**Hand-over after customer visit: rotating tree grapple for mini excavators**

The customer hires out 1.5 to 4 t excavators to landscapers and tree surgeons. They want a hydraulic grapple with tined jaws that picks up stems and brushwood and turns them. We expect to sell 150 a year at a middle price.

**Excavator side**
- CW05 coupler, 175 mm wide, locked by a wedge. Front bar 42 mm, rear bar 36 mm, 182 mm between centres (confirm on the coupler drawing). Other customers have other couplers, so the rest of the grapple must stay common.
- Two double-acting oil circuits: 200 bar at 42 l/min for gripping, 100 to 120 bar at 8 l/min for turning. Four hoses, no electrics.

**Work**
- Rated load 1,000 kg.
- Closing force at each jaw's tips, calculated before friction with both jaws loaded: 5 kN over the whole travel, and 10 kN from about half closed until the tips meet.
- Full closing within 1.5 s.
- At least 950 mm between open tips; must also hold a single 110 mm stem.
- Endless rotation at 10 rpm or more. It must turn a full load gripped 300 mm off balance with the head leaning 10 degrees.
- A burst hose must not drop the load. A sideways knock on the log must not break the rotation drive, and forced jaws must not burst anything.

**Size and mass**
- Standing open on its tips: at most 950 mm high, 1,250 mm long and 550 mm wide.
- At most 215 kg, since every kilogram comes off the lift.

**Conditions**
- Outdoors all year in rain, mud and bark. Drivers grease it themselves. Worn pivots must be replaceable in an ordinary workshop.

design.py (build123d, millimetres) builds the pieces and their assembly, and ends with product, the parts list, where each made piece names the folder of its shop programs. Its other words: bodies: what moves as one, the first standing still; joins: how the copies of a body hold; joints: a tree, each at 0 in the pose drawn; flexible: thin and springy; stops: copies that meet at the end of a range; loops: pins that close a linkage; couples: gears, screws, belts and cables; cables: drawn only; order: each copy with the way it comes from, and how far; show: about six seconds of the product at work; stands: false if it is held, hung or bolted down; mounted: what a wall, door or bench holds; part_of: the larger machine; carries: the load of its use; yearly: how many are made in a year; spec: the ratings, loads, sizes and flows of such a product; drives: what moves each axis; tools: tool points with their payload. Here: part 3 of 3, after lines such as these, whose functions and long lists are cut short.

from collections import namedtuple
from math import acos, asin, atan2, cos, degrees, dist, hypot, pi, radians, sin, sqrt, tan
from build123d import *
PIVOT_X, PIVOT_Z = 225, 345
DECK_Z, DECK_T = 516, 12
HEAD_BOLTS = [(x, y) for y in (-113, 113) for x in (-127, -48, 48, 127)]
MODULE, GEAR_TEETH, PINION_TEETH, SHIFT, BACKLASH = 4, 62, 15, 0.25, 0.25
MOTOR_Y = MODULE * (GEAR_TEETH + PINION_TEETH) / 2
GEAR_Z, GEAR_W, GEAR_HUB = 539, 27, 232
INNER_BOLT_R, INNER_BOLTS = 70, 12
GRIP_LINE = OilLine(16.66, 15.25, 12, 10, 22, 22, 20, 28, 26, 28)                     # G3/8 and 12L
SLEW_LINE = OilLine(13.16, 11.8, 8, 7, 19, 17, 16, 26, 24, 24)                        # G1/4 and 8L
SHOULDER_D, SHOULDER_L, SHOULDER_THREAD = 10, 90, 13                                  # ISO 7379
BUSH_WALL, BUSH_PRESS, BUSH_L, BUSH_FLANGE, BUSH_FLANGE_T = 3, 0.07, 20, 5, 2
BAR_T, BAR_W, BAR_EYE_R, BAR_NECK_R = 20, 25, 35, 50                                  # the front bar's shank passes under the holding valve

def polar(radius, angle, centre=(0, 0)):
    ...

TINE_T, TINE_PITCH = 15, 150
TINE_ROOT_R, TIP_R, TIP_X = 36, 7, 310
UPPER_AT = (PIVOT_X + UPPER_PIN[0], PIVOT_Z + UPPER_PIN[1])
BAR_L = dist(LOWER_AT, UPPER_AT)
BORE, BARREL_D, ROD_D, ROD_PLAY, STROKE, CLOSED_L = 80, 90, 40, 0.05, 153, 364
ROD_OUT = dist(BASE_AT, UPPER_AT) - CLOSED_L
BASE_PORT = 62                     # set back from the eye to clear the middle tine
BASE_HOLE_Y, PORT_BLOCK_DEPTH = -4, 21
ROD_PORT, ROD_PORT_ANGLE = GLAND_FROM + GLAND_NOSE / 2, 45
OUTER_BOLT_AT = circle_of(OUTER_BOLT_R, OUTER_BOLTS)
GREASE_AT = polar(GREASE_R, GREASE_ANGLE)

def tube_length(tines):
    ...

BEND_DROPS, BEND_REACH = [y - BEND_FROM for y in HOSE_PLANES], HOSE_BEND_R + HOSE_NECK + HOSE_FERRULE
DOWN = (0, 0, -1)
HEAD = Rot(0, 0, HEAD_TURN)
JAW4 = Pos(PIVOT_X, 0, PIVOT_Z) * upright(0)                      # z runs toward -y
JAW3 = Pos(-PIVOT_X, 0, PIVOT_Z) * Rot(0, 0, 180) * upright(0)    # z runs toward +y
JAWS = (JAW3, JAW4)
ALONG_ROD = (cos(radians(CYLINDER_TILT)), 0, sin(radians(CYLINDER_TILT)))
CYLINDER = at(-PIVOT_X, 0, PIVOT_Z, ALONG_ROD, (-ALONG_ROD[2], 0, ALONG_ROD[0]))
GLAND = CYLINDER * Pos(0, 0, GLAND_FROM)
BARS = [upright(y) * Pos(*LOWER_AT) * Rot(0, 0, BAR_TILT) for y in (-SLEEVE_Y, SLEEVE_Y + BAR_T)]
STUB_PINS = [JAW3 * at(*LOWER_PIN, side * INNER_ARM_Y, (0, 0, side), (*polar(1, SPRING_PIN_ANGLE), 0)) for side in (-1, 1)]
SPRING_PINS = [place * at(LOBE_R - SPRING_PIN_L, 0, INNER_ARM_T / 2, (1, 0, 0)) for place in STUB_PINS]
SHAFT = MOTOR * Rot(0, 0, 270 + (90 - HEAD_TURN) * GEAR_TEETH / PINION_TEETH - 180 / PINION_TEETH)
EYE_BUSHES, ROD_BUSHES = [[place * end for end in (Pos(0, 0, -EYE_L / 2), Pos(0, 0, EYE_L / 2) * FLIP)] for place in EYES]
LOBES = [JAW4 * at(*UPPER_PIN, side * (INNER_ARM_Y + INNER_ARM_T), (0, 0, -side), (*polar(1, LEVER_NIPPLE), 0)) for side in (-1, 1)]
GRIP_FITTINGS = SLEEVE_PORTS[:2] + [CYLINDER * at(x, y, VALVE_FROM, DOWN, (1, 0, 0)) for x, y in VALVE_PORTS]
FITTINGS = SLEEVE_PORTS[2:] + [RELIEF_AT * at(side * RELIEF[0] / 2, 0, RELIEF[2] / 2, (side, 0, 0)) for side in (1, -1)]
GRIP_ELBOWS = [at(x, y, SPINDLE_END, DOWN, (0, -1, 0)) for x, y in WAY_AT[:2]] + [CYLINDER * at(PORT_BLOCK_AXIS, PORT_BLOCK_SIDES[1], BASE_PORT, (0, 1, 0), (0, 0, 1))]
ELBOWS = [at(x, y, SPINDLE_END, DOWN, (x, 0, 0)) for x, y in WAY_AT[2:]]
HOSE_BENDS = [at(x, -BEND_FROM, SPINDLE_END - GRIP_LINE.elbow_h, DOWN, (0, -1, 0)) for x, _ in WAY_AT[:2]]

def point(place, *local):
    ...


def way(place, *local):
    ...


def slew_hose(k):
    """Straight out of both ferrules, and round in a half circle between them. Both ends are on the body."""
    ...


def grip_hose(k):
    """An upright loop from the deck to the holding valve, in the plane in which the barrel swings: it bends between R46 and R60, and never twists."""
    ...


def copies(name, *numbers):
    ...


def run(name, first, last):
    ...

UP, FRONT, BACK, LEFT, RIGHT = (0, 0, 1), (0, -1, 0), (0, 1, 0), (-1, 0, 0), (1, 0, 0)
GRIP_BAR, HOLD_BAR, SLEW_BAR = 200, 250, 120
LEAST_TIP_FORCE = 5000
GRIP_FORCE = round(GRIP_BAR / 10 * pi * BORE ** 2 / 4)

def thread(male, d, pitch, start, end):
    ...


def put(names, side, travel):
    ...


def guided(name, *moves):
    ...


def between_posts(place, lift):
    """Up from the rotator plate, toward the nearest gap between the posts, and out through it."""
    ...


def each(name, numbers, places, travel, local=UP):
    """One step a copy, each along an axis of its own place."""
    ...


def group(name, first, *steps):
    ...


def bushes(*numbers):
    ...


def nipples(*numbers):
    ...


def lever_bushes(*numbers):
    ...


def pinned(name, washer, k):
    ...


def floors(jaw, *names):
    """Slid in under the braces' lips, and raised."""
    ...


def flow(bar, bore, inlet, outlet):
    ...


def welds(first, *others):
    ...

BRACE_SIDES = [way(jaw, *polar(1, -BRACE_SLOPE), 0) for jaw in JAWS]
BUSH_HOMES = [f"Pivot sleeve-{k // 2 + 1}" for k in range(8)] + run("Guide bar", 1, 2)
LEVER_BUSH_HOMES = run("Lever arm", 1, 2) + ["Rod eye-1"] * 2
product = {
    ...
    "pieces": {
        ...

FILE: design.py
        "Lever washer": {"bought": "hardened washer 17 x 56 x 4", "material": "steel", "finish": "blackened steel"},
        "Spring pin": {"bought": "spring pin ISO 8752 8 x 36", "material": "spring steel", "finish": "blackened steel"},
        "Deck washer": {"bought": "lock washer DIN 7980, 16.2 x 24.4 x 3.5", "material": "steel", "finish": "blackened steel"},
        "Swivel screw": {"bought": "shoulder screw ISO 7379 10 x 90, M8 with locking patch", "material": "steel", "finish": "blackened steel",
                         "threads": [thread(True, 8, 1.25, (0, 0, 0), (0, 0, -SHOULDER_THREAD))]},
        **{name: {"bought": size, "finish": "blackened steel"} for name, size in {"Deck screw": "ISO4762 M16x45", "Motor screw": "ISO4762 M12x45", "Piston nut": "ISO10511 M24x2"}.items()},
        **{name: {"bought": f"{size} with locking patch", "finish": "blackened steel"} for name, size in {
            "Gear screw": "ISO4762 M12x35", "Hub screw": "ISO4762 M12x40", "Spindle screw": "ISO4762 M8x35", "Relief screw": "ISO4762 M8x40", "Valve screw": "ISO4762 M8x50",
            "End screw": "ISO10642 M8x20", "Pin screw": "ISO4017 M16x25"}.items()},
    },
    "bodies": {
        "head": ["Head plate-1", *run("Cheek", 1, 2)],  # with the swivel sleeve, which floats 1 mm on its shoulder screws
        "body": ["Deck-1", "Ring seat-1", "Ring guard-1", "Pinion cover-1", "Pinion lid-1", "Slewing hub-1", *run("Hub screw", 1, INNER_BOLTS), "Swivel spindle-1", *run("Spindle screw", 1, 4),
                 *run("Deck washer", 1, 4), *run("Deck screw", 1, 4), "Motor case-1", *run("Motor screw", 1, 2), *run("Lock nut", 9, 10), "Relief valve-1", *run("Valve seal", 1, 2), *run("Relief screw", 1, 2),
                 "Front plate-1", "Back plate-1", "Body badge-1", *run("End frame", 1, 2), *run("Bolt block", 1, 4), *run("Pivot sleeve", 1, 4), "Motor guard-1", "Guard floor-1",
                 *run("Bush", 1, 8), *copies("Grease nipple", 1, 2, 3, 4, 11), *run("Fitting", 3, 4), *run("Elbow", 1, 2), *run("Grip elbow", 1, 2), "Short hose bend-1", "Long hose bend-1"],
        "pinion": ["Motor shaft-1", "Key-1", "Pinion-1", "End washer-1", "End screw-1"],
        "three-tine jaw": [*run("Tine", 1, 3), "Short tube-1", *run("Outer arm", 1, 2), *run("Link arm", 1, 2), *run("Fork plate", 1, 2), "Front brace-1", "Back brace-1",
                           *run("Short floor", 1, 2), "Keeper-1", "Pivot pin-1", "Pin washer-1", "Pin screw-1", *run("Stub pin", 1, 2), *run("Spring pin", 1, 2)],
        "four-tine jaw": [*run("Tine", 4, 7), "Long tube-1", *run("Outer arm", 3, 4), *run("Lever arm", 1, 2), "Front wing brace-1", "Middle brace-1", "Back wing brace-1",
                          *run("Wing floor", 1, 2), "Middle floor-1", "Keeper-2", "Pivot pin-2", "Pin washer-2", "Pin screw-2", *run("Lever bush", 1, 2), *run("Grease nipple", 9, 10)],
        "barrel": ["Cylinder eye-1", "Cylinder base-1", "Barrel-1", "Port block-1", "Valve pad-1", "Holding valve-1", "Pad seal-1", *run("Valve screw", 1, 2), "Gland-1", "Gland seal-1",
                   "Back-up ring-1", "Rod guide-1", "Buffer seal-1", "Rod seal-1", "Wiper-1", *run("Eye bush", 1, 2), "Grease nipple-5", *run("Grip fitting", 3, 5), "Grip elbow-3", "Base pipe-1"],
        "rod": ["Rod eye-1", "Rod-1", "Piston-1", "Piston nut-1", "Seat seal-1", "Piston seal-1", *run("Piston guide", 1, 2), *run("Lever bush", 3, 4), "Grease nipple-6"],
        "front bar": ["Guide bar-1", "Bush-9", "Grease nipple-7"],
        "back bar": ["Guide bar-2", "Bush-10", "Grease nipple-8", "Keeper-3", "Lever pin-1", "Lever washer-1", "Pin screw-3"],
    },
    # All welds are MAG: bevel seams at the barrel, the rod and the base eye, fillets elsewhere. Tines and rod are preheated.
    # The pinion cover's seam to the deck is left open for 30 mm beside each motor screw, whose head seats there.
    # The outer arms' inner seams on the tubes are kept to 5 mm, to clear the side plates' noses.
    # Jaws and body are welded on mandrels through their undersize pin holes, which are then drilled in line and reamed or bored.
    # The gland's thread is set with thread locker, which isn't listed
    "joins": [
        *welds("Head plate-1", "Cheek-1", "Cheek-2", "Cross plate-1"),
        *[w for k in (1, 2) for w in welds(f"Cheek-{k}", f"Wedge strap-{k}", f"Head badge-{k}", "Cross plate-1")],
        *welds("Rotator plate-1", *run("Post", 1, 4)), *welds("Adapter plate-1", *run("Post", 1, 4)),
        *welds("Deck-1", "Ring seat-1", "Ring guard-1", "Pinion cover-1"), *welds("Pinion cover-1", "Ring guard-1", "Pinion lid-1"),
        *welds("Front plate-1", "Body badge-1", *run("End frame", 1, 2), *run("Bolt block", 1, 2), *run("Pivot sleeve", 1, 2)),
        *welds("Back plate-1", *run("End frame", 1, 2), *run("Bolt block", 3, 4), *run("Pivot sleeve", 3, 4), "Motor guard-1", "Guard floor-1"), *welds("Motor guard-1", "Guard floor-1"),
        *welds("Short tube-1", *run("Tine", 1, 3), *run("Outer arm", 1, 2), *run("Link arm", 1, 2), *run("Fork plate", 1, 2), "Front brace-1", "Back brace-1", *run("Short floor", 1, 2)),
        *[w for k, brace in ((1, "Front brace-1"), (2, "Back brace-1")) for plate in (brace, f"Short floor-{k}")
          for w in welds(plate, f"Tine-{k}", f"Tine-{k + 1}", f"Link arm-{k}", f"Fork plate-{k}", f"Outer arm-{k}")],
        *welds("Long tube-1", *run("Tine", 4, 7), *run("Outer arm", 3, 4), *run("Lever arm", 1, 2), "Front wing brace-1", "Middle brace-1", "Back wing brace-1", *run("Wing floor", 1, 2), "Middle floor-1"),
        *[w for plate in ("Back wing brace-1", "Wing floor-2") for w in welds(plate, "Tine-4", "Tine-5", "Outer arm-3")],
        *[w for plate in ("Middle brace-1", "Middle floor-1") for w in welds(plate, "Tine-5", "Tine-6", "Lever arm-1", "Lever arm-2")],
        *[w for plate in ("Front wing brace-1", "Wing floor-1") for w in welds(plate, "Tine-6", "Tine-7", "Outer arm-4")],
        *[w for pair in (("Front brace-1", "Short floor-1"), ("Back brace-1", "Short floor-2"), ("Front wing brace-1", "Wing floor-1"), ("Back wing brace-1", "Wing floor-2"),
                         ("Middle brace-1", "Middle floor-1"), ("Lever arm-1", "Tine-5"), ("Lever arm-2", "Tine-6"),
                         ("Outer arm-2", "Keeper-1"), ("Outer arm-3", "Keeper-2"), ("Guide bar-2", "Keeper-3")) for w in welds(*pair)],
        *welds("Cylinder base-1", "Cylinder eye-1", "Barrel-1"), *welds("Barrel-1", "Port block-1", "Valve pad-1"), *welds("Rod-1", "Rod eye-1"),
        *[[f"Bush-{k + 1}", home, "press"] for k, home in enumerate(BUSH_HOMES)],
        *[[f"Lever bush-{k + 1}", home, "press"] for k, home in enumerate(LEVER_BUSH_HOMES)],
        *[[f"Eye bush-{k}", "Cylinder eye-1", "press"] for k in (1, 2)], *[[f"Spring pin-{k}", f"Link arm-{k}", "press"] for k in (1, 2)],
        # Each union nut closes a cutting ring on its pipe
        ["Base pipe-1", "Grip elbow-3", "crimp"], ["Base pipe-1", "Grip fitting-5", "crimp"], ["Short hose bend-1", "Grip elbow-1", "crimp"], ["Long hose bend-1", "Grip elbow-2", "crimp"],
    ],
    # The slew is endless. The other hinges of the jaws go from the side plates' noses as far as the cylinder's stroke takes them, 105 degrees at each jaw.
    "joints": [
        {"name": "slew", "type": "hinge", "on": "head", "moves": "body", "at": (0, 0, GEAR_Z + GEAR_W / 2), "axis": UP},
        {"name": "pinion", "type": "hinge", "on": "body", "moves": "pinion", "at": (0, MOTOR_Y, DECK_Z), "axis": UP},
        {"name": "three-tine jaw", "type": "hinge", "on": "body", "moves": "three-tine jaw", "at": (-PIVOT_X, 0, PIVOT_Z), "axis": FRONT},
        {"name": "four-tine jaw", "type": "hinge", "on": "body", "moves": "four-tine jaw", "at": (PIVOT_X, 0, PIVOT_Z), "axis": BACK},
        {"name": "cylinder swing", "type": "hinge", "on": "three-tine jaw", "moves": "barrel", "at": (-PIVOT_X, 0, PIVOT_Z), "axis": BACK},
        {"name": "grip", "type": "slide", "on": "barrel", "moves": "rod", "at": point(GLAND, 0, 0, 0), "axis": ALONG_ROD, "range": [0, STROKE - ROD_OUT]},
        {"name": "back bar", "type": "hinge", "on": "four-tine jaw", "moves": "back bar", "at": point(LOBES[0], 0, 0, BUSH_L / 2), "axis": BACK},
        {"name": "front bar", "type": "hinge", "on": "back bar", "moves": "front bar", "at": point(BARS[0], BAR_L, 0, BAR_T / 2), "axis": BACK},
    ],
    "loops": [
        {"between": ["rod", "back bar"], "at": (UPPER_AT[0], 0, UPPER_AT[1]), "axis": BACK},
        *[{"between": [name, "three-tine jaw"], "at": point(place, 0, 0, BAR_T / 2), "axis": BACK} for name, place in zip(("front bar", "back bar"), BARS)],
    ],
    "stops": [*[{"joint": "grip", "at": 0, "between": [plate, tube]} for plate in ("Front plate-1", "Back plate-1") for tube in ("Short tube-1", "Long tube-1")], {"joint": "grip", "at": STROKE - ROD_OUT, "between": ["Piston-1", "Gland-1"]}],
    "couples": [{"follows": "pinion", "drive": "slew", "ratio": GEAR_TEETH / PINION_TEETH, "between": ["Pinion-1", "Slewing gear-1"]}],

    "drives": [
        # 160 cm3 at 100 and 120 bar, 85% in the motor and 95% in the mesh, through 62 : 15; 8 l/min.
        {"joint": "slew", "by": ["Motor case-1", "Motor shaft-1"], "rated": 850, "peak": 1000, "speed": 72},
        {"joint": "grip", "by": ["Barrel-1", "Rod-1"], "rated": GRIP_FORCE, "peak": GRIP_FORCE, "speed": 140, "brake": True},
    ],
    # 1,000 kg in all, taken at the tips, half on each jaw.
    "tools": [{"on": name, "at": point(jaw, TIP_X, TIP_R - PIVOT_Z, z), "payload_kg": 500} for name, jaw, z in zip(("Tine-2", "Tine-6"), JAWS, (0, TINE_PITCH / 2))],
    # Supply: two double-acting oil circuits from the excavator, whose hoses end at the swivel sleeve. There are no electrics.
    #   grip, 200 bar, 42 l/min, bores of 9 to 12.5: Grip fitting-1 (close) and 2 (open), swivel, Grip elbow-1 and 2, hose bends, hoses, holding valve,
    #     base pipe (close) and rod port (open); where the jaws are forced, the valve blows off at 250 bar to the excavator's port reliefs
    #   slew, 100 to 120 bar, 8 l/min: Fitting-1 and 2, swivel, Elbow-1 and 2, hoses, relief valve, motor
    #   stop: the excavator's valve centres; the holding valve then holds the jaws, and the shut-in oil the slew
    "cables": [grip_hose(0), grip_hose(1), slew_hose(0), slew_hose(1)],
    "order": [
        group("three-tine jaw", "Short tube-1", put("Tine-2", FRONT, 200), put("Link arm-1", FRONT, 140), put("Link arm-2", BACK, 140), put("Fork plate-1", FRONT, 100), put("Fork plate-2", BACK, 100),
              put("Outer arm-1", FRONT, 60), put("Outer arm-2", BACK, 60), put("Keeper-1", BACK, 20), put(["Front brace-1", "Back brace-1"], BRACE_SIDES[0], 200),
              floors(JAW3, "Short floor-1", "Short floor-2"), put("Tine-1", FRONT, 40), put("Tine-3", BACK, 40)),
        group("four-tine jaw", "Long tube-1", put("Lever arm-1", BACK, 220), put("Lever arm-2", FRONT, 220), put("Middle brace-1", BRACE_SIDES[1], 200), floors(JAW4, "Middle floor-1"),
              put("Tine-5", BACK, 200), put("Tine-6", FRONT, 200), put("Outer arm-3", BACK, 140), put("Outer arm-4", FRONT, 140), put("Keeper-2", BACK, 20),
              put(["Front wing brace-1", "Back wing brace-1"], BRACE_SIDES[1], 200), floors(JAW4, "Wing floor-1", "Wing floor-2"), put("Tine-4", BACK, 40), put("Tine-7", FRONT, 40),
              *lever_bushes(1, 2), *nipples(9, 10)),
        group("gland", "Gland-1", *[put(name, way(GLAND, *DOWN), 60) for name in ("Wiper-1", "Rod seal-1", "Buffer seal-1", "Rod guide-1", "Back-up ring-1", "Gland seal-1")]),
        group("piston", "Piston-1", put("Piston seal-1", ALONG_ROD, 30), put("Piston guide-1", way(GLAND, *DOWN), 20), put("Piston guide-2", ALONG_ROD, 20)),
        group("rod", "Rod-1", put("Rod eye-1", ALONG_ROD, 20), *lever_bushes(3, 4), *nipples(6), put("@gland", way(GLAND, *DOWN), 290), put("Seat seal-1", way(GLAND, *DOWN), 60),
              put("@piston", way(GLAND, *DOWN), 75), put("Piston nut-1", way(GLAND, *DOWN), 40)),
        group("valve", "Holding valve-1", put("Pad seal-1", BACK, 10), *each("Grip fitting", (3, 4, 5), GRIP_FITTINGS, 20)),
        group("cylinder", "Cylinder base-1", put("Cylinder eye-1", way(GLAND, *DOWN), 20), put("Barrel-1", ALONG_ROD, 40), put("Port block-1", way(CYLINDER, *RIGHT), 30),
              put("Valve pad-1", way(CYLINDER, *polar(1, ROD_PORT_ANGLE), 0), 30), *each("Eye bush", (1, 2), EYE_BUSHES, 40, DOWN), *nipples(5), put("@rod", ALONG_ROD, 280),
              *each("Grip elbow", [3], GRIP_ELBOWS, 20), put("Base pipe-1", ALONG_ROD, 20), guided("@valve", way(CYLINDER, 0, 0, 20), way(CYLINDER, 0, 30, 0)),
              put(run("Valve screw", 1, 2), FRONT, 65)),
        group("front bar", "Guide bar-1", *bushes(9), *nipples(7)),
        group("back bar", "Guide bar-2", put("Keeper-3", BACK, 20), *bushes(10), *nipples(8)),
        group("body", "Back plate-1", put(run("Pivot sleeve", 3, 4), BACK, 70), put(run("Bolt block", 3, 4), UP, 50), put("Motor guard-1", BACK, 20), put("Guard floor-1", DOWN, 20),
              put("End frame-1", LEFT, 40), put("End frame-2", RIGHT, 40), put("Front plate-1", FRONT, 40), put(run("Pivot sleeve", 1, 2), FRONT, 70), put(run("Bolt block", 1, 2), UP, 50),
              put("Body badge-1", FRONT, 20), *bushes(*range(1, 9)), *nipples(1, 2, 3, 4)),
        group("motor", ["Motor case-1", "Motor shaft-1"], put("Key-1", way(SHAFT, *RIGHT), 15), put("Pinion-1", UP, 45), put("End washer-1", UP, 15), put("End screw-1", UP, 30),
              put(run("Valve seal", 1, 2), FRONT, 10), put("Relief valve-1", FRONT, 20), put(run("Relief screw", 1, 2), FRONT, 50), *each("Fitting", (3, 4), FITTINGS, 20)),
        group("deck", "Deck-1", put("Ring seat-1", UP, 20), put("Ring guard-1", UP, 30), put("Pinion cover-1", UP, 60), put("Pinion lid-1", UP, 20), *nipples(11), put("Swivel spindle-1", UP, 70),
              put(run("Spindle screw", 1, 4), DOWN, 45), put(["Slewing hub-1", "Slewing gear-1"], UP, 160), put(run("Hub screw", 1, INNER_BOLTS), DOWN, 50),
              put(run("Elbow", 1, 2) + run("Grip elbow", 1, 2), DOWN, 25), put("Short hose bend-1", FRONT, 20), put("Long hose bend-1", FRONT, 20),
              put("@motor", DOWN, 120), put(run("Motor screw", 1, 2), UP, 60), put(run("Lock nut", 9, 10), DOWN, 20)),
        group("adapter", "Rotator plate-1", put(run("Post", 1, 4), UP, 20), put("Adapter plate-1", UP, 20), put("Grease seal-1", DOWN, 10)),
        group("swivel", "Swivel sleeve-1", put("Swivel guide-1", DOWN, 15), *[put(f"Swivel seal-{k}", UP, 90) for k in range(1, 6)], put("Swivel guide-2", UP, 15)),
        group("head", "Head plate-1", put("Cross plate-1", UP, 20), put(run("Cheek", 1, 2), UP, 70), put(["Wedge strap-1", "Head badge-1"], way(HEAD, *LEFT), 40),
              put(["Wedge strap-2", "Head badge-2"], way(HEAD, *RIGHT), 40)),
        {"put": ["@three-tine jaw"]}, put("@front bar", way(BARS[0], *RIGHT), 110), put("@back bar", way(BARS[1], *RIGHT), 110),
        *each("Stub pin", (1, 2), STUB_PINS, 130), *each("Spring pin", (1, 2), SPRING_PINS, 45),
        put("@four-tine jaw", RIGHT, 150), put("@cylinder", UP, 120), *pinned("Lever pin-1", "Lever washer-1", 3),
        put("@body", UP, 260), *pinned("Pivot pin-1", "Pin washer-1", 1), *pinned("Pivot pin-2", "Pin washer-2", 2),
        put("@deck", UP, 170), put(run("Deck washer", 1, 4), UP, 20), put(run("Deck screw", 1, 4), UP, 60),
        put("@adapter", UP, 110), *[guided(f"Gear screw-{k + 1}", *between_posts(p, 38)) for k, p in sorted(enumerate(OUTER_BOLT_AT), key=lambda item: item[0] % 4 != 2)],
        guided("Grease nipple-12", *between_posts(GREASE_AT, 38)),
        put("@swivel", UP, 120), put(run("Swivel screw", 1, 4), UP, 125), *each("Grip fitting", (1, 2), GRIP_FITTINGS, 130), *each("Fitting", (1, 2), FITTINGS, 130),
        put("@head", UP, 30), *[guided(f"Head bolt-{k + 1}", (0, 0, -58), way(HEAD, 0, y / 2, 0)) for k, (_, y) in enumerate(HEAD_BOLTS)],
        *[guided(f"Head washer-{k + 1}", (0, 0, 21), way(HEAD, x / 4, 0, 0), (0, 0, 140)) for k, (x, _) in enumerate(HEAD_BOLTS)], put(run("Lock nut", 1, 8), UP, 25),
    ],
    "show": [{"move": {"grip": STROKE - ROD_OUT}, "seconds": 1.5}, {"move": {"slew": 180}, "seconds": 3}, {"move": {"grip": 0}, "seconds": 1.5}],
    # At work it hangs from the coupler; set down, it stands on its tips.
    "stands": False, "mounted": run("Cheek", 1, 2), "part_of": "mini excavator",
    "carries": [{"on": run("Tine", 1, 7), "newtons": 10000}],
    "spec": {
        "grams": 192000,
        "size": [2 * (PIVOT_X + TIP_X + TIP_R), tube_length(4), None],
        # The moment of both jaws together, which the guide bars bring to the four-tine jaw, all through the stroke.
        "work": [{"drive": "grip", "by": "fluid", "out": "four-tine jaw", "travel": 104, "newtons": round(2 * LEAST_TIP_FORCE * hypot(TIP_X, PIVOT_Z)), "rated": GRIP_FORCE}],
        "loads": [{"in": "Barrel-1", "bar": HOLD_BAR}, {"in": "Swivel sleeve-1", "bar": GRIP_BAR}],
        "flows": [*[flow(GRIP_BAR, 8.5, point(GRIP_FITTINGS[k], 0, 0, GRIP_LINE.straight - 2), point(HOSE_BENDS[k], BEND_DROPS[k], BEND_REACH - 2, 0)) for k in (0, 1)],
                  *[flow(SLEW_BAR, 6, point(FITTINGS[k], 0, 0, SLEW_LINE.straight - 2), point(ELBOWS[k], SLEW_LINE.elbow_l - 2, 0, SLEW_LINE.elbow_h)) for k in (0, 1)],
                  *[flow(GRIP_BAR, 8.5, point(GRIP_FITTINGS[k], 0, 0, GRIP_LINE.straight - 2), point(CYLINDER, *end)) for k, end in (
                      (2, (BORE / 2, BASE_HOLE_Y, BASE_PORT)), (3, (*polar(BORE / 2, ROD_PORT_ANGLE), ROD_PORT)))]],
    },
}
